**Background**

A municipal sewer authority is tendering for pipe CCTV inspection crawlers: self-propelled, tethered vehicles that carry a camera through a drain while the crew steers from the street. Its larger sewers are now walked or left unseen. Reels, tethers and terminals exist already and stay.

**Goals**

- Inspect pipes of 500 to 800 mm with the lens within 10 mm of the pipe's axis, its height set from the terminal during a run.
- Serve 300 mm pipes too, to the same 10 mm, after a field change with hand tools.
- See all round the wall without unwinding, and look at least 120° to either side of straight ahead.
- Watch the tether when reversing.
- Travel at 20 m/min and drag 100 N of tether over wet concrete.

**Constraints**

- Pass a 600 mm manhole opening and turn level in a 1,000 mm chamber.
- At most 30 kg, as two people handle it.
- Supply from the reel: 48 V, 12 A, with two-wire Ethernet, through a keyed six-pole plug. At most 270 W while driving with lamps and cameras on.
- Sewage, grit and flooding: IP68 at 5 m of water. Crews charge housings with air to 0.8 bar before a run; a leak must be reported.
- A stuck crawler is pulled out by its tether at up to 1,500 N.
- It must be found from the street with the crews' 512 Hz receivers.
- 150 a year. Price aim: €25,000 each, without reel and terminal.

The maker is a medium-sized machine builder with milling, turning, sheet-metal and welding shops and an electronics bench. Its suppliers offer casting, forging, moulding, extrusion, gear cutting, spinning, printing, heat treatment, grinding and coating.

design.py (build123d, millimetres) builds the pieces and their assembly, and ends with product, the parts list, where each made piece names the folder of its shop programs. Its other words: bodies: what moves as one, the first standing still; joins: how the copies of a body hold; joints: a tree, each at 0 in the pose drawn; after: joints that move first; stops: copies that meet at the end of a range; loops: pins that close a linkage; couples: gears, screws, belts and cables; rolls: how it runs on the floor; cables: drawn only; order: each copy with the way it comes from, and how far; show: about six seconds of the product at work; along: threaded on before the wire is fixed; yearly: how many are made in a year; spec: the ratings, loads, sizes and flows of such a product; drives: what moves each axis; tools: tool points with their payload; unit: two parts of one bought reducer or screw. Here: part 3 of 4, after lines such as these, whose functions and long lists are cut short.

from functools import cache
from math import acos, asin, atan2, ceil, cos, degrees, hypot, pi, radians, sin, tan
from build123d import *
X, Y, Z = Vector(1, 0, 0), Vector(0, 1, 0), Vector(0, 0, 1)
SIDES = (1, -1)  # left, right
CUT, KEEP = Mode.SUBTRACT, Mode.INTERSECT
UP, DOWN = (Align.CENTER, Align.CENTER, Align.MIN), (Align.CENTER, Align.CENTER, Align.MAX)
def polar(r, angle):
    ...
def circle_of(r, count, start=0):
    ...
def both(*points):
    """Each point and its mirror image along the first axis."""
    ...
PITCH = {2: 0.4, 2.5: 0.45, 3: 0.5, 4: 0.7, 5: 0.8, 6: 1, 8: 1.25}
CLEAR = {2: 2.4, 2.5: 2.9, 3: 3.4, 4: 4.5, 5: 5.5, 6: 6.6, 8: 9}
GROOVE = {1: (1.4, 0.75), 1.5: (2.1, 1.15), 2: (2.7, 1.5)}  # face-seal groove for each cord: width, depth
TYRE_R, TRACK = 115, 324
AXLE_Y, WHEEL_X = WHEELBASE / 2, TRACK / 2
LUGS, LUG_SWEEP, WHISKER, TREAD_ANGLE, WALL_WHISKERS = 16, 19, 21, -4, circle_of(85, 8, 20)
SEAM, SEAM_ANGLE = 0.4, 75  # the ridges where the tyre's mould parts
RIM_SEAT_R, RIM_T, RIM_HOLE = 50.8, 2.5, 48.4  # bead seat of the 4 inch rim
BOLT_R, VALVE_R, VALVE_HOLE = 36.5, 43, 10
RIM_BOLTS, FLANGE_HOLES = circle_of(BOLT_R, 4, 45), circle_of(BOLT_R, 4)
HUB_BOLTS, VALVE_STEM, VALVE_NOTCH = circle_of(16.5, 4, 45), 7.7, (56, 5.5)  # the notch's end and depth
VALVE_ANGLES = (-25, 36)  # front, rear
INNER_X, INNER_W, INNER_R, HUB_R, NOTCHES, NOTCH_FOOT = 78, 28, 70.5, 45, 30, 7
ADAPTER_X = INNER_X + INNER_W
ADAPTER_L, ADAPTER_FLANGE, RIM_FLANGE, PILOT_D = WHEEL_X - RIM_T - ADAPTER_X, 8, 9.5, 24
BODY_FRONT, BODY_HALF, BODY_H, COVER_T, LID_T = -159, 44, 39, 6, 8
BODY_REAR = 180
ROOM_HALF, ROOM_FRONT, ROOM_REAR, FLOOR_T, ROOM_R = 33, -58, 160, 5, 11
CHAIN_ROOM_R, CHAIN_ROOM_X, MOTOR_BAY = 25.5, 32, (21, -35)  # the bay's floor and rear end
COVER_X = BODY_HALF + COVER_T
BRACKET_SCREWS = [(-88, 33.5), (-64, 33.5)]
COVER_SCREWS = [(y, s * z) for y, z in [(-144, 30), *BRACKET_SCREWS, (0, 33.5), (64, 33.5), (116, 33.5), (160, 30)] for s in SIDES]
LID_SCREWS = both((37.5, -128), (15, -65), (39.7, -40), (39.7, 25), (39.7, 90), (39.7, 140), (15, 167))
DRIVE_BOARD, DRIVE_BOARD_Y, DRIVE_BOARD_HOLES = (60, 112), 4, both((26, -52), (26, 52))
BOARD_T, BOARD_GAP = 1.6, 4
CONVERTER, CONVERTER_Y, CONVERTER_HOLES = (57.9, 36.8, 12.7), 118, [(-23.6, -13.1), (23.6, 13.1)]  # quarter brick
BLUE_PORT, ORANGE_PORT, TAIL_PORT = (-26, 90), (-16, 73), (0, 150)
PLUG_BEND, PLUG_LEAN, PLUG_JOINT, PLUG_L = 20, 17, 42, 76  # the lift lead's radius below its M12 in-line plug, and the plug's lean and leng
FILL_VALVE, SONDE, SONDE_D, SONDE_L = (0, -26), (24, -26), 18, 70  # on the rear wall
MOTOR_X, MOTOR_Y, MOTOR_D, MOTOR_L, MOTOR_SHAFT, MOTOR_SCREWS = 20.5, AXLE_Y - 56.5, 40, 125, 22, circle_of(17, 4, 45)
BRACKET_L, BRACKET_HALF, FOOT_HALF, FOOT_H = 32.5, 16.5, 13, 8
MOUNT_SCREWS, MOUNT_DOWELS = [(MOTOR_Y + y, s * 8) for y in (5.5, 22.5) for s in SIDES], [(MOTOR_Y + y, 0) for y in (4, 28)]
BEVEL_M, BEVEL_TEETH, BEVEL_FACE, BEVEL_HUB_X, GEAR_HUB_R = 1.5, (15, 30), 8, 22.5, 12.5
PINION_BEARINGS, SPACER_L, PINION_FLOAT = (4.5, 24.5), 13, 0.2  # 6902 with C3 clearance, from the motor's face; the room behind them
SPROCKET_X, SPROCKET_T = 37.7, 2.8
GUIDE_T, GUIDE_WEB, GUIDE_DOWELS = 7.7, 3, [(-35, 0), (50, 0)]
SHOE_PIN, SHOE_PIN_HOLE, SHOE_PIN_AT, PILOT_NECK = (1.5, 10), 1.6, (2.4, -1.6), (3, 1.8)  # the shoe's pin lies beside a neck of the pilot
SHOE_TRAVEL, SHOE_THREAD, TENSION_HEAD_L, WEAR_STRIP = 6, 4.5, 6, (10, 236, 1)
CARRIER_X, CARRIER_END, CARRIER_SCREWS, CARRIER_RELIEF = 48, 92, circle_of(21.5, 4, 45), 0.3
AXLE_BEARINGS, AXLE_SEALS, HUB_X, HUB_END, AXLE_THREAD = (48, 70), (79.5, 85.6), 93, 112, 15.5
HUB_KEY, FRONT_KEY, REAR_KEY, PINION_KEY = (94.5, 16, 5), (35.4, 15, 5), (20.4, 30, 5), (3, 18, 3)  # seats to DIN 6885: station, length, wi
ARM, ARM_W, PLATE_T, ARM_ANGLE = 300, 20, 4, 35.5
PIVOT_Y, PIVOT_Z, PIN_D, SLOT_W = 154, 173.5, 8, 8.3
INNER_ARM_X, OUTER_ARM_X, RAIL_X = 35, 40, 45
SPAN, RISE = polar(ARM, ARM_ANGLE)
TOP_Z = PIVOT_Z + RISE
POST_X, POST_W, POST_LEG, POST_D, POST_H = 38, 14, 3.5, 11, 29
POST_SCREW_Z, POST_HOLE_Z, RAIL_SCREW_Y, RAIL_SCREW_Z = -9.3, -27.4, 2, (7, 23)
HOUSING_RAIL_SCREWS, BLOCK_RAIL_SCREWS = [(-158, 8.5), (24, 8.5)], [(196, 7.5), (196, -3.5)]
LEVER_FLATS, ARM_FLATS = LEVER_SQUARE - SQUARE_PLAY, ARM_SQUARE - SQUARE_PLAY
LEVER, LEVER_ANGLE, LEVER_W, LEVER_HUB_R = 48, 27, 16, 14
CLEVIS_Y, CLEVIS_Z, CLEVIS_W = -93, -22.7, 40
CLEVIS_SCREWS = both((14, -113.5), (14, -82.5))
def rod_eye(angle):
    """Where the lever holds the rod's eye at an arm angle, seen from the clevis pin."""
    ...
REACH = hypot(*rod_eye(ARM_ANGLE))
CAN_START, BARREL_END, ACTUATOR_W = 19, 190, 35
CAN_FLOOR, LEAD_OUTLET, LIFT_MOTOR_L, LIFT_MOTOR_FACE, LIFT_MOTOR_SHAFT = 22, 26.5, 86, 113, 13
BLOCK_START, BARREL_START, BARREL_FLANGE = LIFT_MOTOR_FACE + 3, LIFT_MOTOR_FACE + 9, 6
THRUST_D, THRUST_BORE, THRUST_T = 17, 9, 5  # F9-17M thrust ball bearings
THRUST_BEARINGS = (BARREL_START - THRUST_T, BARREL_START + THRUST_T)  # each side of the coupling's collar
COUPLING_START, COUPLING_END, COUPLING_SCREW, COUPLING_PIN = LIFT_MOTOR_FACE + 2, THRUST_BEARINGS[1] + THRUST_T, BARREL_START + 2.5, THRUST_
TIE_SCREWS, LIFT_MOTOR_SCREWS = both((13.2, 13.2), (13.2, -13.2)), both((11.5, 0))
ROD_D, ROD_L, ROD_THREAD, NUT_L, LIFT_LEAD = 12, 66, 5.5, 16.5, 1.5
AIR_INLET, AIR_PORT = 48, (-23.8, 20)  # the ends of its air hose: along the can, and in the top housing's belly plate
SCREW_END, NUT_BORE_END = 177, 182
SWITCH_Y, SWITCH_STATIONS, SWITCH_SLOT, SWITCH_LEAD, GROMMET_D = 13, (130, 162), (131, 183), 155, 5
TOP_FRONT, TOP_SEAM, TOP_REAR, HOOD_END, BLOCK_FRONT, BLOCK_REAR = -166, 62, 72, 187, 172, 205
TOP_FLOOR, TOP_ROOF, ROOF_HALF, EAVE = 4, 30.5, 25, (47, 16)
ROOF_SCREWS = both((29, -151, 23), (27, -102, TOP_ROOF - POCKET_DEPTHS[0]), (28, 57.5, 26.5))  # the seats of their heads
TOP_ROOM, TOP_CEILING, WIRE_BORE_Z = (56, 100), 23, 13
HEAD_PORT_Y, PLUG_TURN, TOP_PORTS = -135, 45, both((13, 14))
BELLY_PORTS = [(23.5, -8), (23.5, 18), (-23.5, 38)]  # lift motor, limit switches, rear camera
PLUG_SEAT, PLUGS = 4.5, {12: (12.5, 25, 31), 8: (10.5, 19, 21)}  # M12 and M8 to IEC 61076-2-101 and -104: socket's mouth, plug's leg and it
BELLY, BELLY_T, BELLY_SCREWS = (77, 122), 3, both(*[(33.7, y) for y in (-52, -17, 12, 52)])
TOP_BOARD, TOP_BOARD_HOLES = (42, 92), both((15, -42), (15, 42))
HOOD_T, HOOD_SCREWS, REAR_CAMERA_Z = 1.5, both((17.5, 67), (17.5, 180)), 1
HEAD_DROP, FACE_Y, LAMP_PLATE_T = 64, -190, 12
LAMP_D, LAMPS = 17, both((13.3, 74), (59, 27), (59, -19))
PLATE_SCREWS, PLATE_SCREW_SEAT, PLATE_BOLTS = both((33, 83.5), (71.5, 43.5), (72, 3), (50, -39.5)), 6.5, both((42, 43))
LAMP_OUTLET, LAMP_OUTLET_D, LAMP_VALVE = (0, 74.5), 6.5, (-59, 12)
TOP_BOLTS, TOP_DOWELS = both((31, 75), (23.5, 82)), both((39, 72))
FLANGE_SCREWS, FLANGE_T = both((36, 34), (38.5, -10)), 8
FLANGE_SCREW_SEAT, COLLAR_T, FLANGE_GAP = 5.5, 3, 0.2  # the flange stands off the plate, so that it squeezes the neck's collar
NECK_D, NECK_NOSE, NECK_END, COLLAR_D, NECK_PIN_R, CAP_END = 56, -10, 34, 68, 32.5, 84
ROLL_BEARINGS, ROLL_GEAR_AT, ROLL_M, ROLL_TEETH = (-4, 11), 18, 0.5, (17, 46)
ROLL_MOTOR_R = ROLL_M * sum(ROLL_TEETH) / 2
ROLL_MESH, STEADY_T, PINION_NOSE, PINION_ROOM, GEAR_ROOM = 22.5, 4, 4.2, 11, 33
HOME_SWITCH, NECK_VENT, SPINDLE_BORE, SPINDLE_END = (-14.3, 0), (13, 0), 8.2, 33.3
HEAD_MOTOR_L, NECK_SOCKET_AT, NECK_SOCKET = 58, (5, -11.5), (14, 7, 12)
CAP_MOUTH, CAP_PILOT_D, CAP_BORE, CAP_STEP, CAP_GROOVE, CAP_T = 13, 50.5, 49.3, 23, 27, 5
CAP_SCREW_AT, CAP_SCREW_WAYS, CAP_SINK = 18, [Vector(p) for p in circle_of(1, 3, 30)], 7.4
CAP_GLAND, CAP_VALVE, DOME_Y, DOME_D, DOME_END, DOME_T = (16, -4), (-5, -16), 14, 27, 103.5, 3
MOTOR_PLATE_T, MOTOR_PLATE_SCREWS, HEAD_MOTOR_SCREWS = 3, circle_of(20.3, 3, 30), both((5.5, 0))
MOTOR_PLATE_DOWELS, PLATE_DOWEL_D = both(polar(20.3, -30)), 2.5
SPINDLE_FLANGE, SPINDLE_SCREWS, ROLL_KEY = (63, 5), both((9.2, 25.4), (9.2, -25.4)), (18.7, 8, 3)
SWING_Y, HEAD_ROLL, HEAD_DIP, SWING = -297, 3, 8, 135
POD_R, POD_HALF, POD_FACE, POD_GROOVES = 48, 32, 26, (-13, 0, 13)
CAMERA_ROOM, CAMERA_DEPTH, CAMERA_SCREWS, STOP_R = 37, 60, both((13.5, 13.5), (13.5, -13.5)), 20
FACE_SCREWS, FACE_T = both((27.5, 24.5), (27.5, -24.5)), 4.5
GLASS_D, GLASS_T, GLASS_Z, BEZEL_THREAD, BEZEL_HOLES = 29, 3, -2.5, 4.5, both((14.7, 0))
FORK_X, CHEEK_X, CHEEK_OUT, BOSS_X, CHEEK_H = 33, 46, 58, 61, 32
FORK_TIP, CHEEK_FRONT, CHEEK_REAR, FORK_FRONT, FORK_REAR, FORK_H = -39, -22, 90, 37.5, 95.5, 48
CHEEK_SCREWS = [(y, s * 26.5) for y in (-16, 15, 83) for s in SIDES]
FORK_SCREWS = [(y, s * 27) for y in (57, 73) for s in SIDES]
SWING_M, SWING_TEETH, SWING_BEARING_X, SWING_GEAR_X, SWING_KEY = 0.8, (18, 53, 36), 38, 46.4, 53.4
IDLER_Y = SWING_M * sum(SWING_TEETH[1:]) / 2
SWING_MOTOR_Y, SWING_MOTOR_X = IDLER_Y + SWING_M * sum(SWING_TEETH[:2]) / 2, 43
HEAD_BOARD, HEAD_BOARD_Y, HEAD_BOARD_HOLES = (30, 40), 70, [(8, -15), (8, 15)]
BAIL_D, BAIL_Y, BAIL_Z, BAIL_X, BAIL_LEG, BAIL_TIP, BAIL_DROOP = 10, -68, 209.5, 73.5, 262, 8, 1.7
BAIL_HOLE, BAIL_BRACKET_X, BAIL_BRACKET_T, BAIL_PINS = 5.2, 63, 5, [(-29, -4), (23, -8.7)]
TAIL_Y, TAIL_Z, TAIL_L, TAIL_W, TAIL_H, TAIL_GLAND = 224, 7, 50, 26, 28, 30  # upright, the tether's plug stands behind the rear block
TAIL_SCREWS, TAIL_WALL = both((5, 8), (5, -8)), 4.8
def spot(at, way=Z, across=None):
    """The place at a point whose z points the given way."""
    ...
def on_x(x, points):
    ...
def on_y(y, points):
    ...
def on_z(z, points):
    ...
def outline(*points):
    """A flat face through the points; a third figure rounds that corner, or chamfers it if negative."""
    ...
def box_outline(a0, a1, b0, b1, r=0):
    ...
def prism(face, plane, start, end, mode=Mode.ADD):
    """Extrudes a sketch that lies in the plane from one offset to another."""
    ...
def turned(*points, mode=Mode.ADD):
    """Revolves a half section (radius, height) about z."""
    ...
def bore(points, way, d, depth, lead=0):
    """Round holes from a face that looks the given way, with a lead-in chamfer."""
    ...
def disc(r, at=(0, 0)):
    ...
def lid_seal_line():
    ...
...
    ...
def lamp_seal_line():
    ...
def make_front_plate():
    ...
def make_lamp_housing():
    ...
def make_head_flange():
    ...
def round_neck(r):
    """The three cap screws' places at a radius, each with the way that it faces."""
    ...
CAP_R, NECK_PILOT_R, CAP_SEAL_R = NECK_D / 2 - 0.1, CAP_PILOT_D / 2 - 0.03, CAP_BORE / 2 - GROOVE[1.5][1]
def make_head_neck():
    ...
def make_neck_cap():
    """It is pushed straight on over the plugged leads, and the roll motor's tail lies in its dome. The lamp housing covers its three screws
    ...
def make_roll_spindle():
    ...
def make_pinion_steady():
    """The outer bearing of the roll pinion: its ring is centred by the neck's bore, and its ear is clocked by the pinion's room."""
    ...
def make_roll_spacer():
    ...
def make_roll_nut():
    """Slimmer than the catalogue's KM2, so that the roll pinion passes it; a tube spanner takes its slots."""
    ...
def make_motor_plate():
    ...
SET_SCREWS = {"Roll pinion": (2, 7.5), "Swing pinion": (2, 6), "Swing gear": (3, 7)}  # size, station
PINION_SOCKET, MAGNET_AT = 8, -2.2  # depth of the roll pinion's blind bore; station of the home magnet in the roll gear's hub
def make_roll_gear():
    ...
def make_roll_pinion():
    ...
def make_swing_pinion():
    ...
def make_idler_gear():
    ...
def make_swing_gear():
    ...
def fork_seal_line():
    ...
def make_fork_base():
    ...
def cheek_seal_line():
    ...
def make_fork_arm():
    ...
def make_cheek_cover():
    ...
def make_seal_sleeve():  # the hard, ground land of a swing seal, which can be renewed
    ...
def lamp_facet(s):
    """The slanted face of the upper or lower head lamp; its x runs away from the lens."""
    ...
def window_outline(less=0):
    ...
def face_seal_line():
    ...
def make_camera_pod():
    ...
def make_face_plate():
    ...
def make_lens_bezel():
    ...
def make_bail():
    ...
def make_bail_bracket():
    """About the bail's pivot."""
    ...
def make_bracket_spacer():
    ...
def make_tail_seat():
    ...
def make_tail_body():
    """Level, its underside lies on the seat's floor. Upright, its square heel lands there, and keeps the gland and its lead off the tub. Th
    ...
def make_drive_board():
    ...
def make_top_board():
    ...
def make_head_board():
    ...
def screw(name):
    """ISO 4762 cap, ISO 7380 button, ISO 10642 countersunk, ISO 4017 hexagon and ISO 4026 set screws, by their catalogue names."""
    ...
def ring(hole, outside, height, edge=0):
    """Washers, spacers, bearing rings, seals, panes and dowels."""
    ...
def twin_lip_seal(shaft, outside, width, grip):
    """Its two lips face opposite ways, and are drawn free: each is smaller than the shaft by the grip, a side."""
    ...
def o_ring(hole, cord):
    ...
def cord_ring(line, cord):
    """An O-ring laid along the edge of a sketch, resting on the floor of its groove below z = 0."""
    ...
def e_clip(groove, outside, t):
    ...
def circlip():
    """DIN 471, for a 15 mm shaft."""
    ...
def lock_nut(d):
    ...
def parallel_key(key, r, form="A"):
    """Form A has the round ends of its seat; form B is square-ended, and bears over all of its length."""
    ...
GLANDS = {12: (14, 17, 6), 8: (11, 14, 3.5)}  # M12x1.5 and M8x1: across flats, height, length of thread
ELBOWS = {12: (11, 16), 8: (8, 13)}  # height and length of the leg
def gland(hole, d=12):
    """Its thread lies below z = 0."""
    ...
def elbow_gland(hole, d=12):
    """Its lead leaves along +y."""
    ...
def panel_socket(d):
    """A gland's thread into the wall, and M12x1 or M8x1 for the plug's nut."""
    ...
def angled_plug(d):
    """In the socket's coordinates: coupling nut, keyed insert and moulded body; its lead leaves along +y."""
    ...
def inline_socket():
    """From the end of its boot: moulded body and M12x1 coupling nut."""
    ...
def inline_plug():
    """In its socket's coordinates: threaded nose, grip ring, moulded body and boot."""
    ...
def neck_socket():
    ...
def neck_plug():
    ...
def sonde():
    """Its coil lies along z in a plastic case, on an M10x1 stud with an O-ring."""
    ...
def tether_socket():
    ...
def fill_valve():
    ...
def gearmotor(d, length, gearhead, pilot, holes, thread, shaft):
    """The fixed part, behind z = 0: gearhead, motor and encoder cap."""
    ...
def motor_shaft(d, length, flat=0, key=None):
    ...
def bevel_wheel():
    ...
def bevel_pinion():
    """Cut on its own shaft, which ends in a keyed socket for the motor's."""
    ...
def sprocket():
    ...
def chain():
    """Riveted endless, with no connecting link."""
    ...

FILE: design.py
def tyre():
    """A tractor tread on a four-ply carcass, with the seams and whiskers that the mould's joints and vents leave."""
    outside = [(RIM_SEAT_R + 0.1, 12), (RIM_SEAT_R + 0.1, 17.5), (54, 20), (64, 22.2), (67.5, 27), (78, 31, 12), (88, 31), (89, 32), (91.5, 31.5), (92, 30), (101, 23, 14), (106.5, 10, 30)]
    inside = [(58, 12), (72, 24, 10), (89, 26, 10), (102, 10, 14)]
    flip = lambda half: [(p[0], -p[1], *p[2:]) for p in reversed(half)]
    sections = []
    for z, top, root, wide, swept in ((-3, TYRE_R, 103.5, 4.5, 1), (10, 114.5, 103, 5, 0.48), (21, 112, 97, 4.8, 0.14), (29.5, 107, 90.5, 4.2, 0)):
        corners = [polar(r, swept * LUG_SWEEP + s * degrees(w / r)) for r, w, s in ((root, wide + 2, -1), (top, wide, -1), (top, wide, 1), (root, wide + 2, 1))]
        sections.append(Wire.make_polygon(on_z(z, corners)))
    with BuildPart() as lug:
        add(Solid.make_loft(sections))
        prism(box_outline(95, 103, -1.6, 1.6), Plane.XY, 28, 30, CUT)
    with BuildPart() as part:
        turned(*outside, *flip(outside), *flip(inside)[::-1], *inside[::-1])
        turned((105.5, -SEAM), (106.5 + SEAM, -SEAM), (106.5 + SEAM, SEAM), (105.5, SEAM))
        for s in SIDES:
            seam = outline((68, s * 25), (68, s * (27.2 + SEAM)), (78, s * (31 + SEAM), 12), (87.5, s * (31 + SEAM)), (87.5, s * 29))
            for angle in (SEAM_ANGLE, SEAM_ANGLE + 180):
                prism(seam, Plane.XZ.rotated((0, 0, angle)), -SEAM, SEAM)
        lugs = [(s, TREAD_ANGLE + (k + (s < 0) / 2) * 360 / LUGS) for s in SIDES for k in range(LUGS)]
        add([(lug.part if s > 0 else lug.part.mirror(Plane.XY)).rotate(Axis.Z, angle) for s, angle in lugs])
        with Locations(*[Rot(Z=angle) * spot((104.5, y, s * 27), (out, lean, s)) for s, angle in lugs for y, out, lean in ((-2.2, 0.5, -0.3), (2.2, 0.52, 0.45))]):
            Cylinder(0.8, WHISKER, align=UP)
        with Locations(*[spot((x, y, s * 30), s * Z) for s in SIDES for x, y in WALL_WHISKERS]):
            Cylinder(0.8, WHISKER, align=UP)
    return part.part


def inner_tube():
    outside = [(RIM_SEAT_R + 0.3, 11.5), (58.2, 11.5), (72.2, 23.5, 10), (88.8, 25.5, 10), (101.6, 9.8, 14)]
    inside = [(RIM_SEAT_R + 1.5, 10.3), (58.7, 10.3), (72.7, 22.3, 9), (88.3, 24.2, 9), (100.4, 9.4, 13)]
    whole = lambda half: [*half, *[(p[0], -p[1], *p[2:]) for p in reversed(half)]]
    with BuildPart() as part:
        turned(*whole(outside))
        turned(*whole(inside), mode=CUT)
        prism(disc(VALVE_STEM / 2, (0, 1.5)), Plane.YZ, VALVE_R, RIM_SEAT_R + 1)  # a bent Schrader valve, clear of the adapter's flange
        with Locations((VALVE_R, 0, -2.4)):
            Cylinder(4, 28.4, align=UP)
        with Locations((VALVE_R, 0, 26)):
            Cylinder(4.8, 13, align=UP)  # its cap
    return part.part


def lead_screw():
    """Its turned end is pinned in the coupling."""
    start = LIFT_MOTOR_FACE + LIFT_MOTOR_SHAFT + 0.3
    with BuildPart() as part:
        turned((0, start), (2.49, start, -0.3), (2.49, COUPLING_END), (4, COUPLING_END), (4, SCREW_END, -0.5), (0, SCREW_END))
        bore([(3, 0, COUPLING_PIN)], X, 2, 6)
    return part.part


def lift_nut():
    """Its M12x1 is set on the rod with activator and high-strength threadlocker, as the lead screw turns it both ways."""
    with BuildPart() as part:
        turned((4.03, 0), (7.45, 0, -0.5), (7.45, NUT_L, -0.5), (ROD_D / 2, NUT_L), (ROD_D / 2, NUT_L - ROD_THREAD), (4.03, NUT_L - ROD_THREAD))
    return part.part


def module_case(length, width, height, holes=(), corner=2):
    with BuildPart() as part:
        prism(box_outline(-length / 2, length / 2, -width / 2, width / 2, corner), Plane.XY, 0, height)
        if holes:
            bore(on_z(height, holes), Z, CLEAR[3], height)
    return part.part


def camera_block():
    """Behind z = 0: mounting flange, zoom barrel and the boards."""
    with BuildPart() as part:
        prism(box_outline(-16.5, 16.5, -16.5, 16.5, 3), Plane.XY, -2, 0)
        turned((0, -26), (14.5, -26), (14.5, 0), (12.3, 0), (12.3, 1.4), (10.8, 1.4), (10.8, 0), (0, 0))
        prism(outline(*circle_of(17, 8, 22.5)), Plane.XY, -47, -26)
        bore(on_z(0, CAMERA_SCREWS), Z, CLEAR[2], 2)
    return part.part


def pane(less, t):
    with BuildPart() as part:
        prism(window_outline(less), Plane.XY, 0, t)
    return part.part


def slip_ring_stator():
    with BuildPart() as part:
        turned((0, 0), (6.2, 0, -0.3), (6.2, 22, -0.5), (0, 22))
        bore([(0, 0, 0)], -Z, 8, 6)
    return part.part


# ---------------------------------------------------------------- where everything stands
BODY, TOP = Pos(Z=TYRE_R), Pos(Z=TOP_Z)
PLATE = TOP * Pos(0, FACE_Y, -HEAD_DROP)
NECK = PLATE * spot((0, 0, 0), Y, -X)
SPINDLE = NECK * Rot(Z=-HEAD_ROLL)
FORK = TOP * Pos(0, SWING_Y, -HEAD_DROP) * Rot(Y=-HEAD_ROLL)
FORK_SIDES = [FORK, FORK * Rot(Y=180)]
POD = FORK * Rot(X=HEAD_DIP) * spot((0, 0, 0), X, -Y)
POD_FRONT = POD * spot((POD_FACE, 0, 0), X, Y)
FACETS = [POD * Location(lamp_facet(s)) for s in SIDES]
ACTUATOR = TOP * spot((0, CLEVIS_Y, CLEVIS_Z), (0, *rod_eye(ARM_ANGLE)), -X)
ROD = ACTUATOR * Pos(Z=REACH - ROD_L)
TAIL = BODY * Pos(0, TAIL_Y, TAIL_Z)
LID = BODY * Pos(Z=BODY_H)
MODULES = [BODY * spot((0, 0, 0), s * X, Y) for s in SIDES]  # z runs outward along the axles, x along the body
AXLES = [module * Pos(X=y) for module in MODULES for y in (-AXLE_Y, AXLE_Y)]  # left front, left rear, right front, right rear
WHEELS = [axle * Rot(Z=angle) for axle, angle in zip(AXLES, 2 * VALVE_ANGLES)]
FRONT_WHEELS, REAR_WHEELS = WHEELS[::2], WHEELS[1::2]
MOTORS = [module * spot((MOTOR_Y, 0, MOTOR_X), X, Z) for module in MODULES]
PINIONS = [module * spot((AXLE_Y, 0, MOTOR_X), -X, -Z) for module in MODULES]
SHOES = [BODY * Pos(x, y, CHAIN_ROOM_R) for x, y in TENSIONERS]
POSTS = [LID * Pos(s * POST_X, y) * Rot(Z=turn) for s in SIDES for y, turn in ((BODY_FRONT, 0), (BODY_REAR, 180))]
SHAFT = TOP * Pos(Y=PIVOT_Y) * spot((0, 0, 0), X, (0, -SPAN, -RISE))
LIFT_LEVER = SHAFT * Rot(Z=LEVER_TURN)
ROLL_MOTOR = NECK * Pos(0, ROLL_MOTOR_R, NECK_END + MOTOR_PLATE_T) * Rot(Y=180)
SWING_MOTOR = FORK * spot((SWING_MOTOR_X, SWING_MOTOR_Y, 0), X, Z)
DRIVE_BOARD_PLACE = LID * Pos(0, DRIVE_BOARD_Y, -BOARD_GAP) * Rot(Y=180)
TOP_BOARD_PLACE = TOP * Pos(Z=TOP_CEILING - BOARD_GAP) * Rot(Y=180)
HEAD_BOARD_PLACE = FORK * spot((BOARD_GAP - FORK_X, HEAD_BOARD_Y, 0), X, Y)
CONVERTER_PLACE = LID * Pos(0, CONVERTER_Y, -CONVERTER[2])
HEAD_SOCKET = TOP * spot((0, HEAD_PORT_Y, TOP_FLOOR), -Z, -X) * Rot(Z=-PLUG_TURN)
DATA_SOCKET = LID * Pos(*BLUE_PORT, LID_T)
BELLY_SOCKETS = [TOP * spot((*p, TOP_FLOOR - BELLY_T), -Z, across) for p, across in zip(BELLY_PORTS, (X, -X, -X))]  # the motor's lead leaves forward, the others rearward
NECK_CONNECTOR = NECK * Pos(*NECK_SOCKET_AT, NECK_END + MOTOR_PLATE_T)
CAN_ELBOW = ACTUATOR * spot((-ACTUATOR_W / 2, 0, LEAD_OUTLET), -X, -Y)
AIR_ELBOWS = [TOP * spot((*AIR_PORT, TOP_FLOOR - BELLY_T), -Z, X), ACTUATOR * spot((ACTUATOR_W / 2, 0, AIR_INLET), X, Y)]  # the first one's hose leaves forward, to meet the second's
LID_ELBOW = LID * Pos(*ORANGE_PORT, LID_T) * Rot(Z=-90)
PLUG_PIVOT = LID * Pos(ORANGE_PORT[0] + ELBOWS[12][1] + PLUG_BEND, ORANGE_PORT[1], LID_T + ELBOWS[12][0])  # the lead leaves its elbow sideways, so that the plug swings about that line
LIFT_PLUG = PLUG_PIVOT * Rot(X=-PLUG_LEAN) * Pos(Z=PLUG_BEND)
SLIDER_Y, CENTRE = PIVOT_Y - SPAN, (PIVOT_Y - SPAN / 2, PIVOT_Z + RISE / 2)


def meshed(angle, line, teeth, mate):
    """The angle of a gear that meshes with one standing at an angle; line is the direction from that one to it."""
    return line + 180 + 180 / mate - (angle - line) * teeth / mate


ROLL_PINION_ANGLE = meshed(-HEAD_ROLL, 90, *ROLL_TEETH[::-1])
ROLL_PINION = NECK * Pos(0, ROLL_MOTOR_R, ROLL_MESH) * Rot(Z=ROLL_PINION_ANGLE)
IDLER_ANGLE = meshed(180 + HEAD_DIP, 0, SWING_TEETH[2], SWING_TEETH[1])
IDLER = FORK * spot((SWING_GEAR_X, IDLER_Y, 0), X, Y) * Rot(Z=IDLER_ANGLE)
SWING_PINION = FORK * spot((SWING_GEAR_X, SWING_MOTOR_Y, 0), X, Y) * Rot(Z=meshed(IDLER_ANGLE, 0, SWING_TEETH[1], SWING_TEETH[0]))


def spots(frames, points, way=Z):
    """A place at each point of each frame, looking the given way."""
    return [frame * spot(p, way) for frame in (frames if isinstance(frames, list) else [frames]) for p in points]


def along(frames, *stations):
    return [frame * Pos(Z=z) for frame in (frames if isinstance(frames, list) else [frames]) for z in stations]


def sides(x, points, frame=Pos(), out=1):
    """Places at (y, z) on the left and then on the right, looking outward or inward."""
    return [frame * spot((s * x, y, z), s * out * X, Y) for s in SIDES for y, z in points]


def plates(x, y, z, heading=Y, t=PLATE_T):
    """Places for a flat piece of thickness t on the left and on the right; x is its inner face."""
    return [spot((at, y, z), X, heading) for at in (x, -x - t)]


def seated(frames, cord):
    """Places for a round O-ring in a groove below z = 0."""
    return along(frames, cord / 2 - GROOVE[cord][1])

# Screws are A2-70, but the bail's and the set screws are high-tensile steel in black zinc flake. All that have no lock nut are set with medium threadlocker.
SCREWS = {
    "Carrier screw": "ISO10642 M4x12", "Motor screw": "ISO10642 M3x40", "Mount screw": "ISO7380 M4x14", "Roof screw": "ISO7380 M3x6",
    "Cover screw": "ISO7380 M4x12", "Bracket screw": "ISO4762 M4x30", "Lid screw": "ISO4762 M4x10", "Drive board screw": "ISO4762 M3x10", "Converter screw": "ISO4762 M3x16",
    "Axle screw": "ISO4762 M6x16", "Hub screw": "ISO4762 M5x16", "Rim bolt": "ISO4762 M8x14", "Post screw": "ISO7380 M5x10", "Lower rail screw": "ISO7380 M4x12",
    "Centre screw": "ISO7380 M4x10", "Pivot screw": "ISO7380 M4x16", "Upper slider screw": "ISO4762 M4x10", "Lower slider screw": "ISO4762 M5x25", "Shaft screw": "ISO7380 M5x10",
    "Upper rail screw": "ISO4762 M3x10", "Block screw": "ISO4762 M4x12", "Hood screw": "ISO7380 M3x6", "Belly screw": "ISO7380 M3x8", "Top board screw": "ISO4762 M2.5x10",
    "Clevis screw": "ISO4762 M4x16", "Tie screw": "ISO4762 M3x20", "Lift motor screw": "ISO4762 M2.5x16", "Coupling screw": "ISO4026 M3x5", "Housing bolt": "ISO4762 M5x16",
    "Plate screw": "ISO4762 M3x12", "Plate bolt": "ISO4762 M4x12", "Flange screw": "ISO4762 M4x25", "Spindle screw": "ISO10642 M3x10", "Motor plate screw": "ISO4762 M2.5x8",
    "Head motor screw": "ISO10642 M2x6", "Roll pinion screw": "ISO4026 M2x2", "Swing pinion screw": "ISO4026 M2x3", "Swing gear screw": "ISO4026 M3x4", "Fork screw": "ISO4762 M3x16",
    "Cheek screw": "ISO4762 M2.5x8", "Head board screw": "ISO4762 M2.5x10", "Face screw": "ISO4762 M2.5x8", "Camera screw": "ISO4762 M2x6", "Tail screw": "ISO4762 M5x12",
    "Bail bolt": "ISO4017 M5x25", "Bail stop": "ISO4026 M6x20", "Lever screw": "ISO4026 M5x6", "Cap screw": "ISO10642 M3x6",
}

if __name__ == "__main__":
    fixing = lambda name, places: [place * screw(SCREWS[name]) for place in places]
    copies = lambda piece, places: [place * piece for place in places]
    plain_cover_screws = [p for p in COVER_SCREWS if p not in BRACKET_SCREWS]
    lower_pivot, upper_pivot, centre = [(PIVOT_Y, PIVOT_Z)], [(PIVOT_Y, TOP_Z)], [CENTRE]
    lower_slider, upper_slider = [(SLIDER_Y, PIVOT_Z)], [(SLIDER_Y, TOP_Z)]
    rail_face, arm_face = RAIL_X + PLATE_T, OUTER_ARM_X + PLATE_T
    drive_board_holes = along(spots(DRIVE_BOARD_PLACE, on_z(0, DRIVE_BOARD_HOLES)), 0)
    top_board_holes, head_board_holes = spots(TOP_BOARD_PLACE, on_z(0, TOP_BOARD_HOLES)), spots(HEAD_BOARD_PLACE, on_z(0, HEAD_BOARD_HOLES))
    mount_screws = spots(MODULES, on_z(COVER_X, MOUNT_SCREWS))
    clevis_pins = [TOP * spot((CLEVIS_W / 2, CLEVIS_Y, CLEVIS_Z), X, Y), TAIL * spot((CLEVIS_W / 2, 0, 0), X, Y)]
    rod_pin = LIFT_LEVER * Pos(LEVER, 0, LEVER_W / 2)
    trunnions = [side * spot((0, 0, 0), X, Y) for side in FORK_SIDES]
    bail_pivots = [(BAIL_Y, BAIL_Z)]
    assembly = Compound(children=[
        BODY * make_body_tub(),  # Body tub-1
        LID * make_body_lid(),  # Body lid-1
        LID * cord_ring(lid_seal_line(), 2),  # Lid seal-1
        *fixing("Lid screw", spots(LID, on_z(LID_T - 4.2, LID_SCREWS))),  # Lid screw
        *copies(make_side_cover(), along(MODULES, BODY_HALF)),  # Side cover
        *copies(cord_ring(cover_seal_line(), 2), along(MODULES, BODY_HALF)),  # Cover seal
        *fixing("Cover screw", sides(COVER_X, plain_cover_screws, BODY)),  # Cover screw
        *copies(make_bearing_carrier(), AXLES),  # Bearing carrier
        *copies(o_ring(50, 1.5), seated([place * Rot(X=180) for place in along(AXLES, COVER_X)], 1.5)),  # Carrier seal
        *fixing("Carrier screw", spots(AXLES, on_z(BODY_HALF + 0.05, CARRIER_SCREWS), -Z)),  # Carrier screw
        *copies(ring(21, 32, 9, 0.3), along(AXLES, *AXLE_BEARINGS)),  # Axle bearing outer
        *copies(ring(15, 20.4, 9, 0.3), along(WHEELS, *AXLE_BEARINGS)),  # Axle bearing inner
        *copies(make_bearing_spacer(), along(WHEELS, AXLE_BEARINGS[0] + 9) + along(MOTORS, PINION_BEARINGS[0] + 7)),  # Bearing spacer
        *copies(ring(18, 32, 6, 0.5), along(AXLES, *AXLE_SEALS)),  # Axle seal
        *copies(make_front_axle(), FRONT_WHEELS),  # Front axle
        *copies(make_rear_axle(), REAR_WHEELS),  # Rear axle
        *copies(parallel_key(FRONT_KEY, 7.5, "B"), FRONT_WHEELS),  # Front key
        *copies(parallel_key(REAR_KEY, 7.5, "B"), REAR_WHEELS),  # Rear key
        *copies(sprocket(), along(WHEELS, SPROCKET_X)),  # Sprocket
        *copies(chain(), plates(SPROCKET_X, 0, TYRE_R, t=SPROCKET_T)),  # Chain
        *copies(bevel_wheel(), along(REAR_WHEELS, MOTOR_X)),  # Bevel wheel
        *copies(e_clip(12, 23, 1.3), [wheel * Pos(Z=x - 1.38) for wheel, x in zip(WHEELS, 2 * (SPROCKET_X, BEVEL_HUB_X))]),  # Axle clip
        *copies(make_motor_bracket(), MOTORS),  # Motor bracket
        *copies(gearmotor(MOTOR_D, MOTOR_L, 48, 21.96, MOTOR_SCREWS, 3, 8), MOTORS),  # Drive motor
        *copies(motor_shaft(8, MOTOR_SHAFT, key=PINION_KEY), [motor * Rot(Z=180) for motor in MOTORS]),  # Drive motor shaft
        *copies(bevel_pinion(), PINIONS),  # Bevel pinion
        *copies(ring(19.8, 28, 7, 0.3), along(MOTORS, *PINION_BEARINGS)),  # Pinion bearing outer
        *copies(ring(15, 19.2, 7, 0.3), along(MOTORS, *PINION_BEARINGS)),  # Pinion bearing inner
        *copies(make_outer_spacer(), along(MOTORS, PINION_BEARINGS[0] + 7)),  # Outer spacer
        *copies(circlip(), along(MOTORS, PINION_BEARINGS[0] - 1.02)),  # Pinion clip
        *copies(make_motor_ring(), MOTORS),  # Motor ring
        *fixing("Motor screw", spots(MOTORS, on_z(BRACKET_L - 0.05, MOTOR_SCREWS))),  # Motor screw
        *copies(ring(0, 4, 8, 0.4), spots(MODULES, on_z(BODY_HALF - 5, MOUNT_DOWELS))),  # Mount dowel
        *copies(ring(4.6, 9, 1), mount_screws),  # Sealing washer
        *fixing("Mount screw", along(mount_screws, 1)),  # Mount screw
        *copies(ring(0, 3, 6, 0.3), spots(MODULES, on_z(BODY_HALF - 2.7, GUIDE_DOWELS))),  # Guide dowel
        *copies(make_chain_guide(), along(MODULES, BODY_HALF)),  # Chain guide
        *copies(make_chain_shoe(), [place * spot((0, 0, 0), X, Y) for place in SHOES]),  # Chain shoe
        *copies(ring(0, *SHOE_PIN, 0.15), spots(SHOES, on_x(-SHOE_PIN[1] / 2, [SHOE_PIN_AT]), X)),  # Shoe pin
        *copies(make_tension_screw(), SHOES),  # Tension screw
        *copies(o_ring(6.5, 1), along(SHOES, TENSION_HEAD + 1.5)),  # Tension seal
        *copies(module_case(*WEAR_STRIP), spots(BODY, on_z(-CHAIN_ROOM_R, both((SPROCKET_X + 0.8, 0))))),  # Wear strip
        DRIVE_BOARD_PLACE * make_drive_board(),  # Drive board-1
        *copies(ring(3.2, 6, BOARD_GAP), along(drive_board_holes, -BOARD_GAP)),  # Drive board spacer
        *fixing("Drive board screw", along(drive_board_holes, BOARD_T)),  # Drive board screw
        CONVERTER_PLACE * module_case(*CONVERTER, CONVERTER_HOLES),  # Converter-1
        *fixing("Converter screw", spots(CONVERTER_PLACE, on_z(0, CONVERTER_HOLES), -Z)),  # Converter screw
        BODY * Pos(0, 20, FLOOR_T - BODY_H) * module_case(44, 60, 9),  # Modem-1
        BODY * spot(*on_y(BODY_REAR, [SONDE]), Y, Z) * sonde(),  # Sonde-1
        BODY * make_cable_duct(),  # Cable duct-1
        LID_ELBOW * elbow_gland(5.2),  # Elbow gland-1
        LIFT_PLUG * inline_socket(),  # Lift socket-1
        LIFT_PLUG * inline_plug(),  # Lift plug-1
        DATA_SOCKET * panel_socket(12),  # Data socket-1
        DATA_SOCKET * angled_plug(12),  # Data plug-1
        *copies(gland(5.2), spots(LID, on_z(LID_T, [TAIL_PORT])) + spots(TAIL, [(0, TAIL_GLAND, TAIL_H / 2)]) + spots(TOP, on_y(TOP_REAR, TOP_PORTS[:1]), Y)),  # Cable gland
        *copies(gland(6.6), spots(TOP, on_y(TOP_REAR, TOP_PORTS[1:]), Y) + spots(NECK, on_z(CAP_END, [CAP_GLAND]))),  # Data gland
        HEAD_SOCKET * panel_socket(12),  # Head socket-1
        HEAD_SOCKET * angled_plug(12),  # Head plug-1
        *copies(fill_valve(), spots(BODY, on_y(BODY_REAR, [FILL_VALVE]), Y) + spots(NECK, on_z(CAP_END, [CAP_VALVE])) + spots(PLATE, on_y(2 * LAMP_PLATE_T, [LAMP_VALVE]), Y)),  # Fill valve
        TAIL * make_tail_seat(),  # Tail seat-1
        *fixing("Tail screw", spots(TAIL, on_y(BODY_REAR - TAIL_Y + TAIL_WALL, TAIL_SCREWS), Y)),  # Tail screw
        TAIL * make_tail_body(),  # Tail body-1
        TAIL * spot((0, TAIL_L, 0), Y) * tether_socket(),  # Tether socket-1
        *copies(make_clevis_pin(), clevis_pins),  # Clevis pin
        *copies(e_clip(6, 12, 0.7), along(clevis_pins, -CLEVIS_W - 0.95)),  # Clevis clip
        *copies(parallel_key(HUB_KEY, 7.5), WHEELS),  # Hub key
        *copies(make_inner_hub(), along(WHEELS, INNER_X)),  # Inner hub
        *copies(make_inner_tyre(), along(WHEELS, INNER_X)),  # Inner tyre
        *copies(ring(6.6, 22, 2), along(WHEELS, HUB_END)),  # Axle washer
        *fixing("Axle screw", along(WHEELS, HUB_END + 2)),  # Axle screw
        *copies(make_wheel_adapter(), along(WHEELS, ADAPTER_X)),  # Wheel adapter
        *fixing("Hub screw", spots(WHEELS, on_z(ADAPTER_X + ADAPTER_FLANGE, HUB_BOLTS))),  # Hub screw
        *copies(make_rim_half(), [place * Rot(X=turn) for place in along(WHEELS, WHEEL_X) for turn in (180, 0)]),  # Rim half
        *copies(tyre(), [BODY * spot((s * WHEEL_X, y, 0), X, Y) for s in SIDES for y in (-AXLE_Y, AXLE_Y)]),  # Tyre
        *copies(inner_tube(), along(WHEELS, WHEEL_X)),  # Inner tube
        *fixing("Rim bolt", spots(WHEELS, on_z(WHEEL_X + RIM_T, RIM_BOLTS))),  # Rim bolt
        *copies(make_rail_post(), POSTS),  # Rail post
        *fixing("Post screw", spots(POSTS, [(0, -POST_LEG, POST_SCREW_Z)], -Y)),  # Post screw
        *copies(make_lower_rail(), plates(RAIL_X, 0, PIVOT_Z)),  # Lower rail
        *fixing("Lower rail screw", sides(rail_face, LOWER_RAIL_SCREWS, Pos(Z=PIVOT_Z))),  # Lower rail screw
        *copies(make_outer_arm(), plates(OUTER_ARM_X, PIVOT_Y, PIVOT_Z, (0, -SPAN, RISE))),  # Outer arm
        *copies(make_inner_arm(), plates(INNER_ARM_X, PIVOT_Y, TOP_Z, (0, -SPAN, -RISE))),  # Inner arm
        *copies(make_pivot_sleeve(), sides(RAIL_X, lower_pivot, out=-1) + sides(OUTER_ARM_X, centre, out=-1) + sides(arm_face, upper_slider)),  # Pivot sleeve
        *copies(ring(8.2, 15, 0.95), sides(RAIL_X, lower_pivot, out=-1) + sides(OUTER_ARM_X, centre, out=-1) + sides(arm_face, upper_slider)),  # Thrust washer
        *fixing("Pivot screw", sides(RAIL_X - 6.1, lower_pivot, out=-1)),  # Pivot screw
        *copies(lock_nut(4), sides(rail_face, lower_pivot)),  # Pivot nut
        *fixing("Centre screw", sides(OUTER_ARM_X - 6.1, centre, out=-1)),  # Centre screw
        *fixing("Upper slider screw", sides(arm_face + 6.1, upper_slider)),  # Upper slider screw
        *copies(make_lower_slider(), sides(INNER_ARM_X + PLATE_T, lower_slider)),  # Lower slider
        *fixing("Lower slider screw", sides(INNER_ARM_X, lower_slider, out=-1)),  # Lower slider screw
        *copies(ring(5.3, 15, 1.2), sides(INNER_ARM_X + PLATE_T + SLIDER_L, lower_slider)),  # Slider washer
        *copies(lock_nut(5), sides(INNER_ARM_X + PLATE_T + SLIDER_L + 1.2, lower_slider)),  # Slider nut
        SHAFT * make_cross_shaft(),  # Cross shaft-1
        LIFT_LEVER * make_lift_lever(),  # Lift lever-1
        *fixing("Lever screw", spots(SHAFT, [(0, -LEVER_FLATS / 2 - 6, 0)], -Y)),  # Lever screw
        *copies(make_shaft_bush(), sides(INNER_ARM_X + PLATE_T, upper_pivot)),  # Shaft bush
        *copies(ring(5.3, 15, 1.2), sides(SHAFT_END, upper_pivot)),  # Shaft washer
        *fixing("Shaft screw", sides(SHAFT_END + 1.2, upper_pivot)),  # Shaft screw
        *copies(make_upper_rail(), plates(RAIL_X, 0, TOP_Z)),  # Upper rail
        *fixing("Upper rail screw", sides(rail_face, HOUSING_RAIL_SCREWS, TOP)),  # Upper rail screw
        *fixing("Block screw", sides(rail_face, BLOCK_RAIL_SCREWS, TOP)),  # Block screw
        TOP * make_top_housing(),  # Top housing-1
        *fixing("Roof screw", spots(TOP, ROOF_SCREWS)),  # Roof screw
        TOP_BOARD_PLACE * make_top_board(),  # Top board-1
        *copies(ring(2.7, 5, BOARD_GAP), along(top_board_holes + head_board_holes, -BOARD_GAP)),  # Board spacer
        *fixing("Top board screw", along(top_board_holes, BOARD_T)),  # Top board screw
        TOP * spot((0, 0, TOP_FLOOR), -Z, X) * cord_ring(belly_seal_line(), 1.5),  # Belly seal-1
        TOP * Pos(Z=TOP_FLOOR - BELLY_T) * make_belly_plate(),  # Belly plate-1
        *fixing("Belly screw", spots(TOP, on_z(TOP_FLOOR - BELLY_T, BELLY_SCREWS), -Z)),  # Belly screw
        TOP * make_rear_block(),  # Rear block-1
        TOP * spot((0, BLOCK_REAR - 25, REAR_CAMERA_Z), Y) * ring(0, 15.9, 24, 0.5),  # Rear camera-1
        TOP * make_rear_hood(),  # Rear hood-1
        *fixing("Hood screw", spots(TOP, on_z(TOP_ROOF, HOOD_SCREWS))),  # Hood screw
        TOP * make_actuator_clevis(),  # Actuator clevis-1
        *fixing("Clevis screw", spots(TOP, on_z(-4, CLEVIS_SCREWS), -Z)),  # Clevis screw
        ACTUATOR * make_actuator_can(),  # Actuator can-1
        CAN_ELBOW * elbow_gland(3.1, 8),  # Small elbow-1
        *copies(elbow_gland(4.1, 8), AIR_ELBOWS),  # Air elbow
        BELLY_SOCKETS[0] * panel_socket(8),  # Motor socket-1
        BELLY_SOCKETS[0] * angled_plug(8),  # Motor plug-1
        *copies(panel_socket(8), BELLY_SOCKETS[1:]),  # Sensor socket
        *copies(angled_plug(8), BELLY_SOCKETS[1:]),  # Sensor plug
        ACTUATOR * make_thrust_block(),  # Thrust block-1
        *copies(o_ring(29, 1), along(ACTUATOR, BLOCK_START - 0.7, BARREL_START - 0.25)),  # Actuator seal
        ACTUATOR * make_actuator_barrel(),  # Actuator barrel-1
        *fixing("Tie screw", spots(ACTUATOR, on_z(BARREL_START + BARREL_FLANGE, TIE_SCREWS))),  # Tie screw
        ACTUATOR * Pos(Z=LIFT_MOTOR_FACE) * gearmotor(28, LIFT_MOTOR_L, 35, 13.96, LIFT_MOTOR_SCREWS, 2.5, 5),  # Lift motor-1
        ACTUATOR * Pos(Z=LIFT_MOTOR_FACE) * Rot(Z=90) * motor_shaft(5, LIFT_MOTOR_SHAFT, 0.5),  # Lift motor shaft-1
        *fixing("Lift motor screw", spots(ACTUATOR, on_z(BARREL_START, LIFT_MOTOR_SCREWS))),  # Lift motor screw
        ACTUATOR * make_lift_coupling(),  # Lift coupling-1
        *fixing("Coupling screw", spots(ACTUATOR, [(0, 7, COUPLING_SCREW)], Y)),  # Coupling screw
        ACTUATOR * spot((-4, 0, COUPLING_PIN), X) * ring(0, 2, 8, 0.2),  # Coupling pin-1
        *copies(ring(THRUST_BORE + 0.2, THRUST_D, 3.5, 0.3), along(ACTUATOR, THRUST_BEARINGS[0], COUPLING_END - 3.5)),  # Thrust bearing outer
        *copies(ring(THRUST_BORE, THRUST_D - 0.2, 1.45, 0.3), along(ACTUATOR, BARREL_START - 1.45, THRUST_BEARINGS[1])),  # Thrust bearing inner
        ACTUATOR * lead_screw(),  # Lift screw-1
        ROD * Pos(Z=ROD_THREAD - NUT_L) * lift_nut(),  # Lift nut-1
        ROD * make_actuator_rod(),  # Actuator rod-1
        ACTUATOR * Pos(Z=BARREL_END - 4) * ring(12, 18, 4, 0.4),  # Rod wiper-1
        *copies(ring(0, 4, 18, 0.5), spots(ACTUATOR, [(0, SWITCH_Y, z) for z in SWITCH_STATIONS])),  # Limit switch
        ACTUATOR * spot((-2.2, SWITCH_Y, SWITCH_LEAD), -X) * ring(3, GROMMET_D - 0.04, 6.5, 0.3),  # Switch grommet-1
        rod_pin * make_rod_pin(),  # Rod pin-1
        *copies(e_clip(4, 9, 0.7), along(rod_pin, -LEVER_W - 0.95)),  # Small clip
        PLATE * Pos(Y=LAMP_PLATE_T) * make_lamp_housing(),  # Lamp housing-1
        *copies(o_ring(13.5, 1), seated(spots(TOP, [(0, TOP_FRONT, WIRE_BORE_Z)], Y), 1)),  # Wire bore seal
        *fixing("Housing bolt", spots(PLATE, on_y(LAMP_PLATE_T + 5.4, TOP_BOLTS), -Y)),  # Housing bolt
        *copies(ring(0, 4, 8, 0.4), along(spots(TOP, on_top_front(TOP_DOWELS), -Y), -4)),  # Housing dowel
        PLATE * spot((0, LAMP_PLATE_T, 0), -Y, X) * cord_ring(lamp_seal_line(), 1.5),  # Lamp seal-1
        PLATE * make_front_plate(),  # Front plate-1
        *copies(ring(0, LAMP_D - 0.1, 5, 0.4), spots(PLATE, on_y(10, LAMPS), -Y)),  # Plate lamp
        *fixing("Plate screw", spots(PLATE, on_y(PLATE_SCREW_SEAT, PLATE_SCREWS), -Y)),  # Plate screw
        *fixing("Plate bolt", spots(PLATE, on_y(PLATE_SCREW_SEAT, PLATE_BOLTS), -Y)),  # Plate bolt
        *copies(ring(0, 3, 8, 0.3), spots(PLATE, [(0, 5.2, NECK_PIN_R)], -Y) + spots(FORK, [(FORK_X + 5.2, STOP_R, 0)], -X)),  # Head dowel
        PLATE * Pos(Y=-FLANGE_GAP) * make_head_flange(),  # Head flange-1
        *fixing("Flange screw", spots(PLATE, on_y(2 * LAMP_PLATE_T - FLANGE_SCREW_SEAT, FLANGE_SCREWS), Y)),  # Flange screw
        NECK * make_head_neck(),  # Head neck-1
        NECK * Pos(Z=NECK_NOSE + 0.5) * twin_lip_seal(22, 32, 5, 0.6),  # Roll seal-1
        *copies(ring(24.4, 32, 7, 0.3), along(NECK, *ROLL_BEARINGS)),  # Roll bearing outer
        *copies(ring(20, 23.8, 7, 0.3), along(SPINDLE, *ROLL_BEARINGS)),  # Roll bearing inner
        SPINDLE * Pos(Z=ROLL_BEARINGS[0] + 7) * make_roll_spacer(),  # Roll spacer-1
        SPINDLE * make_roll_spindle(),  # Roll spindle-1
        SPINDLE * parallel_key(ROLL_KEY, 8),  # Roll key-1
        SPINDLE * Pos(Z=ROLL_MESH) * make_roll_gear(),  # Roll gear-1
        SPINDLE * spot((-8.5, 0, ROLL_MESH + MAGNET_AT), -X) * ring(0, 3, 2, 0.2),  # Home magnet-1
        NECK * Pos(*HOME_SWITCH, ROLL_GEAR_AT + STEADY_T + 0.3) * ring(0, 4, 18, 0.5),  # Home switch-1
        NECK * Pos(Z=ROLL_GEAR_AT) * make_pinion_steady(),  # Pinion steady-1
        *copies(ring(0, PLATE_DOWEL_D, 6, 0.25), spots(NECK, on_z(NECK_END - 3.5, MOTOR_PLATE_DOWELS))),  # Plate dowel
        SPINDLE * Pos(Z=ROLL_MESH + 5) * make_roll_nut(),  # Roll nut-1
        NECK * Pos(Z=NECK_END) * make_motor_plate(),  # Motor plate-1
        *fixing("Motor plate screw", spots(NECK, on_z(NECK_END + MOTOR_PLATE_T, MOTOR_PLATE_SCREWS))),  # Motor plate screw
        *copies(gearmotor(16, HEAD_MOTOR_L, 27, 6.46, HEAD_MOTOR_SCREWS, 2, 3), [ROLL_MOTOR, SWING_MOTOR]),  # Head motor
        *copies(motor_shaft(3, 11, 0.3), [ROLL_PINION * Pos(Z=NECK_END + MOTOR_PLATE_T - ROLL_MESH) * Rot(X=180), SWING_PINION * Pos(Z=SWING_MOTOR_X - SWING_GEAR_X)]),  # Head motor shaft
        *fixing("Head motor screw", spots([ROLL_MOTOR, SWING_MOTOR], on_z(2.95, HEAD_MOTOR_SCREWS))),  # Head motor screw
        ROLL_PINION * make_roll_pinion(),  # Roll pinion-1
        *fixing("Roll pinion screw", spots(ROLL_PINION, [(3.2, 0, SET_SCREWS["Roll pinion"][1])], X)),  # Roll pinion screw
        NECK * Pos(Z=NECK_END) * slip_ring_stator(),  # Slip ring stator-1
        SPINDLE * Pos(Z=NECK_END - 9) * ring(0, 7.94, 14.95, 0.3),  # Slip ring rotor-1
        NECK_CONNECTOR * neck_socket(),  # Neck socket-1
        NECK_CONNECTOR * neck_plug(),  # Neck plug-1
        NECK * Pos(Z=CAP_GROOVE + GROOVE[1.5][0] / 2) * o_ring(2 * CAP_SEAL_R, 1.5),  # Cap seal-1
        NECK * make_neck_cap(),  # Neck cap-1
        *fixing("Cap screw", [NECK * spot(at, way) for at, way in round_neck(CAP_R - CAP_SINK / 2 + 1.12 * 3)]),  # Cap screw
        FORK * make_fork_base(),  # Fork base-1

        *copies(o_ring(17, 1.5), seated(spots(FORK, [(0, FORK_REAR - SPINDLE_FLANGE[1], 0)], Y), 1.5)),  # Spindle seal
        *fixing("Spindle screw", spots(FORK, on_y(FORK_REAR - 0.05, SPINDLE_SCREWS), Y)),  # Spindle screw
        *copies(cord_ring(fork_seal_line(), 1.5), along(trunnions, FORK_X)),  # Fork seal
        *copies(make_fork_arm(), FORK_SIDES),  # Fork arm
        *fixing("Fork screw", spots(FORK_SIDES, on_x(CHEEK_X - 3.2, FORK_SCREWS), X)),  # Fork screw
        *copies(twin_lip_seal(15, 21, 4, 0.4), along(trunnions, FORK_X + 0.5)),  # Swing seal
        *copies(make_seal_sleeve(), along(trunnions, POD_HALF)),  # Seal sleeve
        *copies(ring(15.5, 21, 5, 0.3), along(trunnions, SWING_BEARING_X)),  # Swing bearing outer
        *copies(ring(12, 14.9, 5, 0.3), along(trunnions, SWING_BEARING_X)),  # Swing bearing inner
        SWING_PINION * make_swing_pinion(),  # Swing pinion-1
        *fixing("Swing pinion screw", spots(SWING_PINION, [(4.2, 0, SET_SCREWS["Swing pinion"][1])], X)),  # Swing pinion screw
        IDLER * Pos(Z=-8.1) * ring(0, 5, 14, 0.5),  # Idler pin-1
        IDLER * make_idler_gear(),  # Idler gear-1
        POD * Pos(Z=SWING_GEAR_X) * make_swing_gear(),  # Swing gear-1
        *fixing("Swing gear screw", spots(POD, [(8.5, 0, SWING_KEY)], X)),  # Swing gear screw
        HEAD_BOARD_PLACE * make_head_board(),  # Head board-1
        *fixing("Head board screw", along(head_board_holes, BOARD_T)),  # Head board screw
        *copies(cord_ring(cheek_seal_line(), 1.5), along(trunnions, CHEEK_X)),  # Cheek seal
        *copies(make_cheek_cover(), FORK_SIDES),  # Cheek cover
        *fixing("Cheek screw", spots(FORK_SIDES, on_x(CHEEK_OUT - 9, CHEEK_SCREWS), X)),  # Cheek screw
        POD * make_camera_pod(),  # Camera pod-1
        *copies(pane(1.6, 5.9), along(FACETS, -8)),  # Head lamp
        *copies(pane(0.1, 2), along(FACETS, -2)),  # Lamp window
        POD_FRONT * cord_ring(face_seal_line(), 1.5),  # Face seal-1
        POD_FRONT * make_face_plate(),  # Face plate-1
        POD_FRONT * Pos(Z=GLASS_Z + 1.5) * o_ring(GLASS_D, 2),  # Lens seal-1
        POD_FRONT * Pos(Z=GLASS_Z) * ring(0, GLASS_D, GLASS_T, 0.3),  # Lens window-1
        POD_FRONT * Pos(Z=GLASS_Z + GLASS_T) * make_lens_bezel(),  # Lens bezel-1
        POD_FRONT * Pos(Z=-5) * camera_block(),  # Camera block-1
        *fixing("Camera screw", spots(POD_FRONT, on_z(-7, CAMERA_SCREWS), -Z)),  # Camera screw
        *fixing("Face screw", spots(POD_FRONT, on_z(FACE_T - 2, FACE_SCREWS))),  # Face screw
        *copies(make_bracket_spacer(), plates(COVER_X, BAIL_Y, BAIL_Z, t=BAIL_BRACKET_X - COVER_X)),  # Bracket spacer
        *copies(make_bail_bracket(), plates(BAIL_BRACKET_X, BAIL_Y, BAIL_Z, t=BAIL_BRACKET_T)),  # Bail bracket
        *fixing("Bracket screw", sides(BAIL_BRACKET_X + BAIL_BRACKET_T, BRACKET_SCREWS, BODY)),  # Bracket screw
        *fixing("Bail stop", sides(BAIL_BRACKET_X + 20, BAIL_PINS, Pos(0, BAIL_Y, BAIL_Z))),  # Bail stop
        Pos(0, BAIL_Y, BAIL_Z) * Rot(X=-BAIL_DROOP) * make_bail(),  # Bail-1
        *fixing("Bail bolt", sides(BAIL_X + BAIL_D / 2 + 0.2, bail_pivots)),  # Bail bolt
        *copies(lock_nut(5), sides(BAIL_BRACKET_X, bail_pivots, out=-1)),  # Bail nut
    ])


# ---------------------------------------------------------------- the product
def n(name, first, last=None):
    """The names of copies first to last."""
    return [f"{name}-{k}" for k in range(first, (last or first) + 1)]


def share(name, k, each=1):
    """The copies of the k-th wheel or side."""
    return n(name, k * each + 1, (k + 1) * each)


def one(*names):
    return [f"{name}-1" for name in names]


def point(frame, at=(0, 0, 0)):
    return [round(v, 3) for v in (frame * Pos(*at)).position]


def heading(frame, way=Z):
    return [round(v, 5) for v in (frame * Pos(*way)).position - frame.position]


def put(names, way=None, travel=30, **more):
    step = {"put": [names] if isinstance(names, str) else names, **more}
    return {**step, "from": list(way), "travel": travel} if way else step


def group(name, *steps):
    return {"group": name, "steps": list(steps)}


def hinge(name, on, moves, frame, way=Z, **more):
    return {"name": name, "type": "hinge", "on": on, "moves": moves, "at": point(frame), "axis": heading(frame, way), **more}


def thread(d, pitch, start, end, male=False):
    return {"male": male, "d": d, "pitch": pitch, "from": list(start), "to": list(end)}


def face_threads(holes, d):
    return [thread(d, PITCH[d], (*p, 0), (*p, -3 * d)) for p in holes]


ALUMINIUM, STAINLESS, SHEET = "aluminium 6061-T6", "stainless steel 303", "stainless steel 304"
MADE = {
    (ALUMINIUM, "aluminium"): ["Body tub", "Body lid", "Side cover", "Motor bracket", "Inner hub", "Wheel adapter", "Lift lever", "Actuator clevis", "Top housing", "Rear block",
                               "Lamp housing", "Front plate", "Head flange", "Head neck", "Neck cap", "Motor plate", "Fork base", "Fork arm", "Cheek cover", "Camera pod",
                               "Bail bracket", "Bracket spacer", "Tail seat", "Tail body", "Belly plate", "Motor ring", "Outer spacer"],
    (ALUMINIUM, "#1c1c1e paint"): ["Actuator can", "Thrust block", "Actuator barrel", "Face plate"],
    (ALUMINIUM, "#1c1c1e aluminium"): ["Lens bezel"],
    ("aluminium 5052-H32", "aluminium"): ["Rear hood"],
    ("aluminium 5052-H32", "#9c1414 paint"): ["Rim half"],
    (STAINLESS, "stainless steel"): ["Bearing carrier", "Bearing spacer", "Rail post", "Cross shaft", "Clevis pin", "Actuator rod", "Lift coupling",
                                     "Tension screw", "Roll spacer", "Roll nut", "Roll pinion", "Swing pinion"],
    ("stainless steel 420", "stainless steel"): ["Front axle", "Rear axle", "Roll spindle", "Seal sleeve"],
    (SHEET, "stainless steel"): ["Lower rail", "Upper rail", "Outer arm", "Inner arm", "Bail"],
    ("phosphor bronze", "bronze"): ["Pivot sleeve", "Lower slider", "Rod pin", "Pinion steady"],
    ("brass C360", "brass"): ["Roll gear", "Idler gear", "Swing gear"],
    ("acetal (POM)", "black plastic"): ["Chain guide", "Chain shoe", "Shaft bush"],
    ("PA12", "grey plastic"): ["Cable duct"],
    ("rubber NR", "black rubber"): ["Inner tyre"],
    ("FR4", "green plastic"): ["Drive board", "Top board", "Head board"],
}
STEEL, RUBBER, BLACK = {"finish": "steel", "material": "steel"}, {"finish": "black rubber", "material": "rubber NBR"}, {"finish": "black plastic"}
RUSTLESS = {"finish": "stainless steel"}  # for steel parts that stand in the wet
FKM = {**RUBBER, "material": "rubber FKM"}
NYLON, GLASS, PLATED = {"finish": "white plastic", "material": "PA6"}, {"material": "glass"}, {"finish": "nickel", "material": "brass"}
DRIVE_MOTOR = "DC gear motor 40 mm, 48 V 90 W 2.3 A, planetary 40:1, 4.9 N m, with keyed shaft and Hall encoder"
LIFT_MOTOR = "DC gear motor 28 mm, 12 V 20 W 2.2 A, planetary 51:1, 1 N m, with Hall encoder"
HEAD_MOTOR = "DC gear motor 16 mm, 12 V 2 W, planetary 256:1, 0.3 N m, with slip clutch and magnetic encoder"
BEVEL_PAIR, LEAD_SCREW = "bevel gear pair, module 1.5, 15 and 30 teeth, case-hardened, keyed wheel and pinion shaft with keyed socket", "rolled lead screw Tr8x1.5 with turned and cross-drilled end, and bronze nut with ring magnet"
TYRE, SLIP_RING = "pneumatic tyre 230 x 64 for a 4 inch rim, tractor tread, with inner tube", "capsule slip ring 12.5 mm, 12 ways, 2 A"
THRUST_BEARING, NECK_PAIR = "thrust ball bearing F9-17M, 9x17x5, grooved races", "keyed 16-way latching connector, two rows at 1.5 mm, 2 A: socket with side entry, and plug"
STUD = lambda d, pitch, length: [thread(d, pitch, (0, 0, 0), (0, 0, -length), True)]
M12, M8 = STUD(12, 1.5, GLANDS[12][2]), STUD(8, 1, GLANDS[8][2])
SOCKET_OF = {d: {**PLATED, "threads": stud + [thread(d, 1, (0, 0, 3.5), (0, 0, PLUGS[d][0]), True)]} for d, stud in ((12, M12), (8, M8))}
PLUG_OF = {d: {**BLACK, "grams": grams, "threads": [thread(d, 1, (0, 0, PLUG_SEAT), (0, 0, PLUGS[d][0]))]} for d, grams in ((12, 20), (8, 8))}
BOUGHT = {
    "Axle bearing outer": ("BEARING 6002", {}), "Axle bearing inner": ("BEARING 6002", {}),
    "Roll bearing outer": ("BEARING 6804", {}), "Roll bearing inner": ("BEARING 6804", {}),
    "Pinion bearing outer": ("BEARING 6902", {}), "Pinion bearing inner": ("BEARING 6902", {}),
    "Swing bearing outer": ("BEARING 6801", {}), "Swing bearing inner": ("BEARING 6801", {}),
    "Thrust bearing outer": (THRUST_BEARING, {**STEEL, "grams": 3}), "Thrust bearing inner": (THRUST_BEARING, {**STEEL, "grams": 2}),
    "Carrier seal": ("ORING 50x1.5", RUBBER), "Cap seal": ("ORING 47x1.5", RUBBER), "Actuator seal": ("ORING 29x1", RUBBER), "Wire bore seal": ("ORING 13.5x1", RUBBER),
    "Spindle seal": ("ORING 17x1.5", RUBBER), "Lens seal": ("ORING 29x2", RUBBER), "Tension seal": ("ORING 6.5x1", RUBBER),
    **{name: (f"NBR O-ring {round(line().outer_wire().length / pi - cord)} x {cord}", RUBBER) for name, line, cord in (
        ("Lid seal", lid_seal_line, 2), ("Cover seal", cover_seal_line, 2), ("Belly seal", belly_seal_line, 1.5), ("Lamp seal", lamp_seal_line, 1.5),
        ("Fork seal", fork_seal_line, 1.5), ("Cheek seal", cheek_seal_line, 1.5), ("Face seal", face_seal_line, 1.5))},
    "Axle seal": ("FKM pressure lip seal 18x32x6, fitted back to back", FKM),
    "Roll seal": ("FKM seal 22x32x5 with two opposed lips", FKM), "Swing seal": ("FKM seal 15x21x4 with two opposed lips", FKM),
    "Rod wiper": ("NBR rod seal 12x18x4 with two opposed lips", RUBBER), "Sealing washer": ("stainless bonded sealing washer M4, 4.6x9x1", RUSTLESS),
    "Front key": ("parallel key DIN 6885 B 5x5x10", STEEL), "Rear key": ("parallel key DIN 6885 B 5x5x25", STEEL), "Hub key": ("parallel key DIN 6885 A 5x5x16", RUSTLESS), "Roll key": ("parallel key DIN 6885 A 3x3x8", STEEL),
    "Axle clip": ("DIN6799 12", {}), "Pinion clip": ("circlip DIN 471 15x1", {**STEEL, "flexible": True}), "Clevis clip": ("DIN6799 6", RUSTLESS), "Small clip": ("DIN6799 4", RUSTLESS),
    "Pivot nut": ("ISO10511 M4", RUSTLESS), "Bail nut": ("ISO7040 M5", RUSTLESS), "Slider nut": ("ISO7040 M5", RUSTLESS),
    "Mount dowel": ("ISO2338 4x8", {}), "Guide dowel": ("ISO2338 3x6", {}), "Head dowel": ("ISO2338 3x8", RUSTLESS), "Idler pin": ("ISO2338 5x14", {}),
    "Housing dowel": ("ISO2338 4x8", RUSTLESS), "Plate dowel": ("ISO2338 2.5x6", {}), "Shoe pin": ("ISO2338 1.5x10", {}), "Home magnet": ("MAGNET 3x2", {}),
    "Coupling pin": ("hardened dowel pin ISO 8734 A 2x8", STEEL),
    "Axle washer": ("stainless large washer ISO 7094, 6.6x22x2", RUSTLESS), **{name: ("stainless large washer ISO 7093, 5.3x15x1.2", RUSTLESS) for name in ("Shaft washer", "Slider washer")},
    "Thrust washer": ("bearing polymer thrust washer 8x15x1", {**BLACK, "material": "PA6"}), "Drive board spacer": ("nylon spacer 3.2x6x4", NYLON), "Board spacer": ("nylon spacer 2.7x5x4", NYLON),
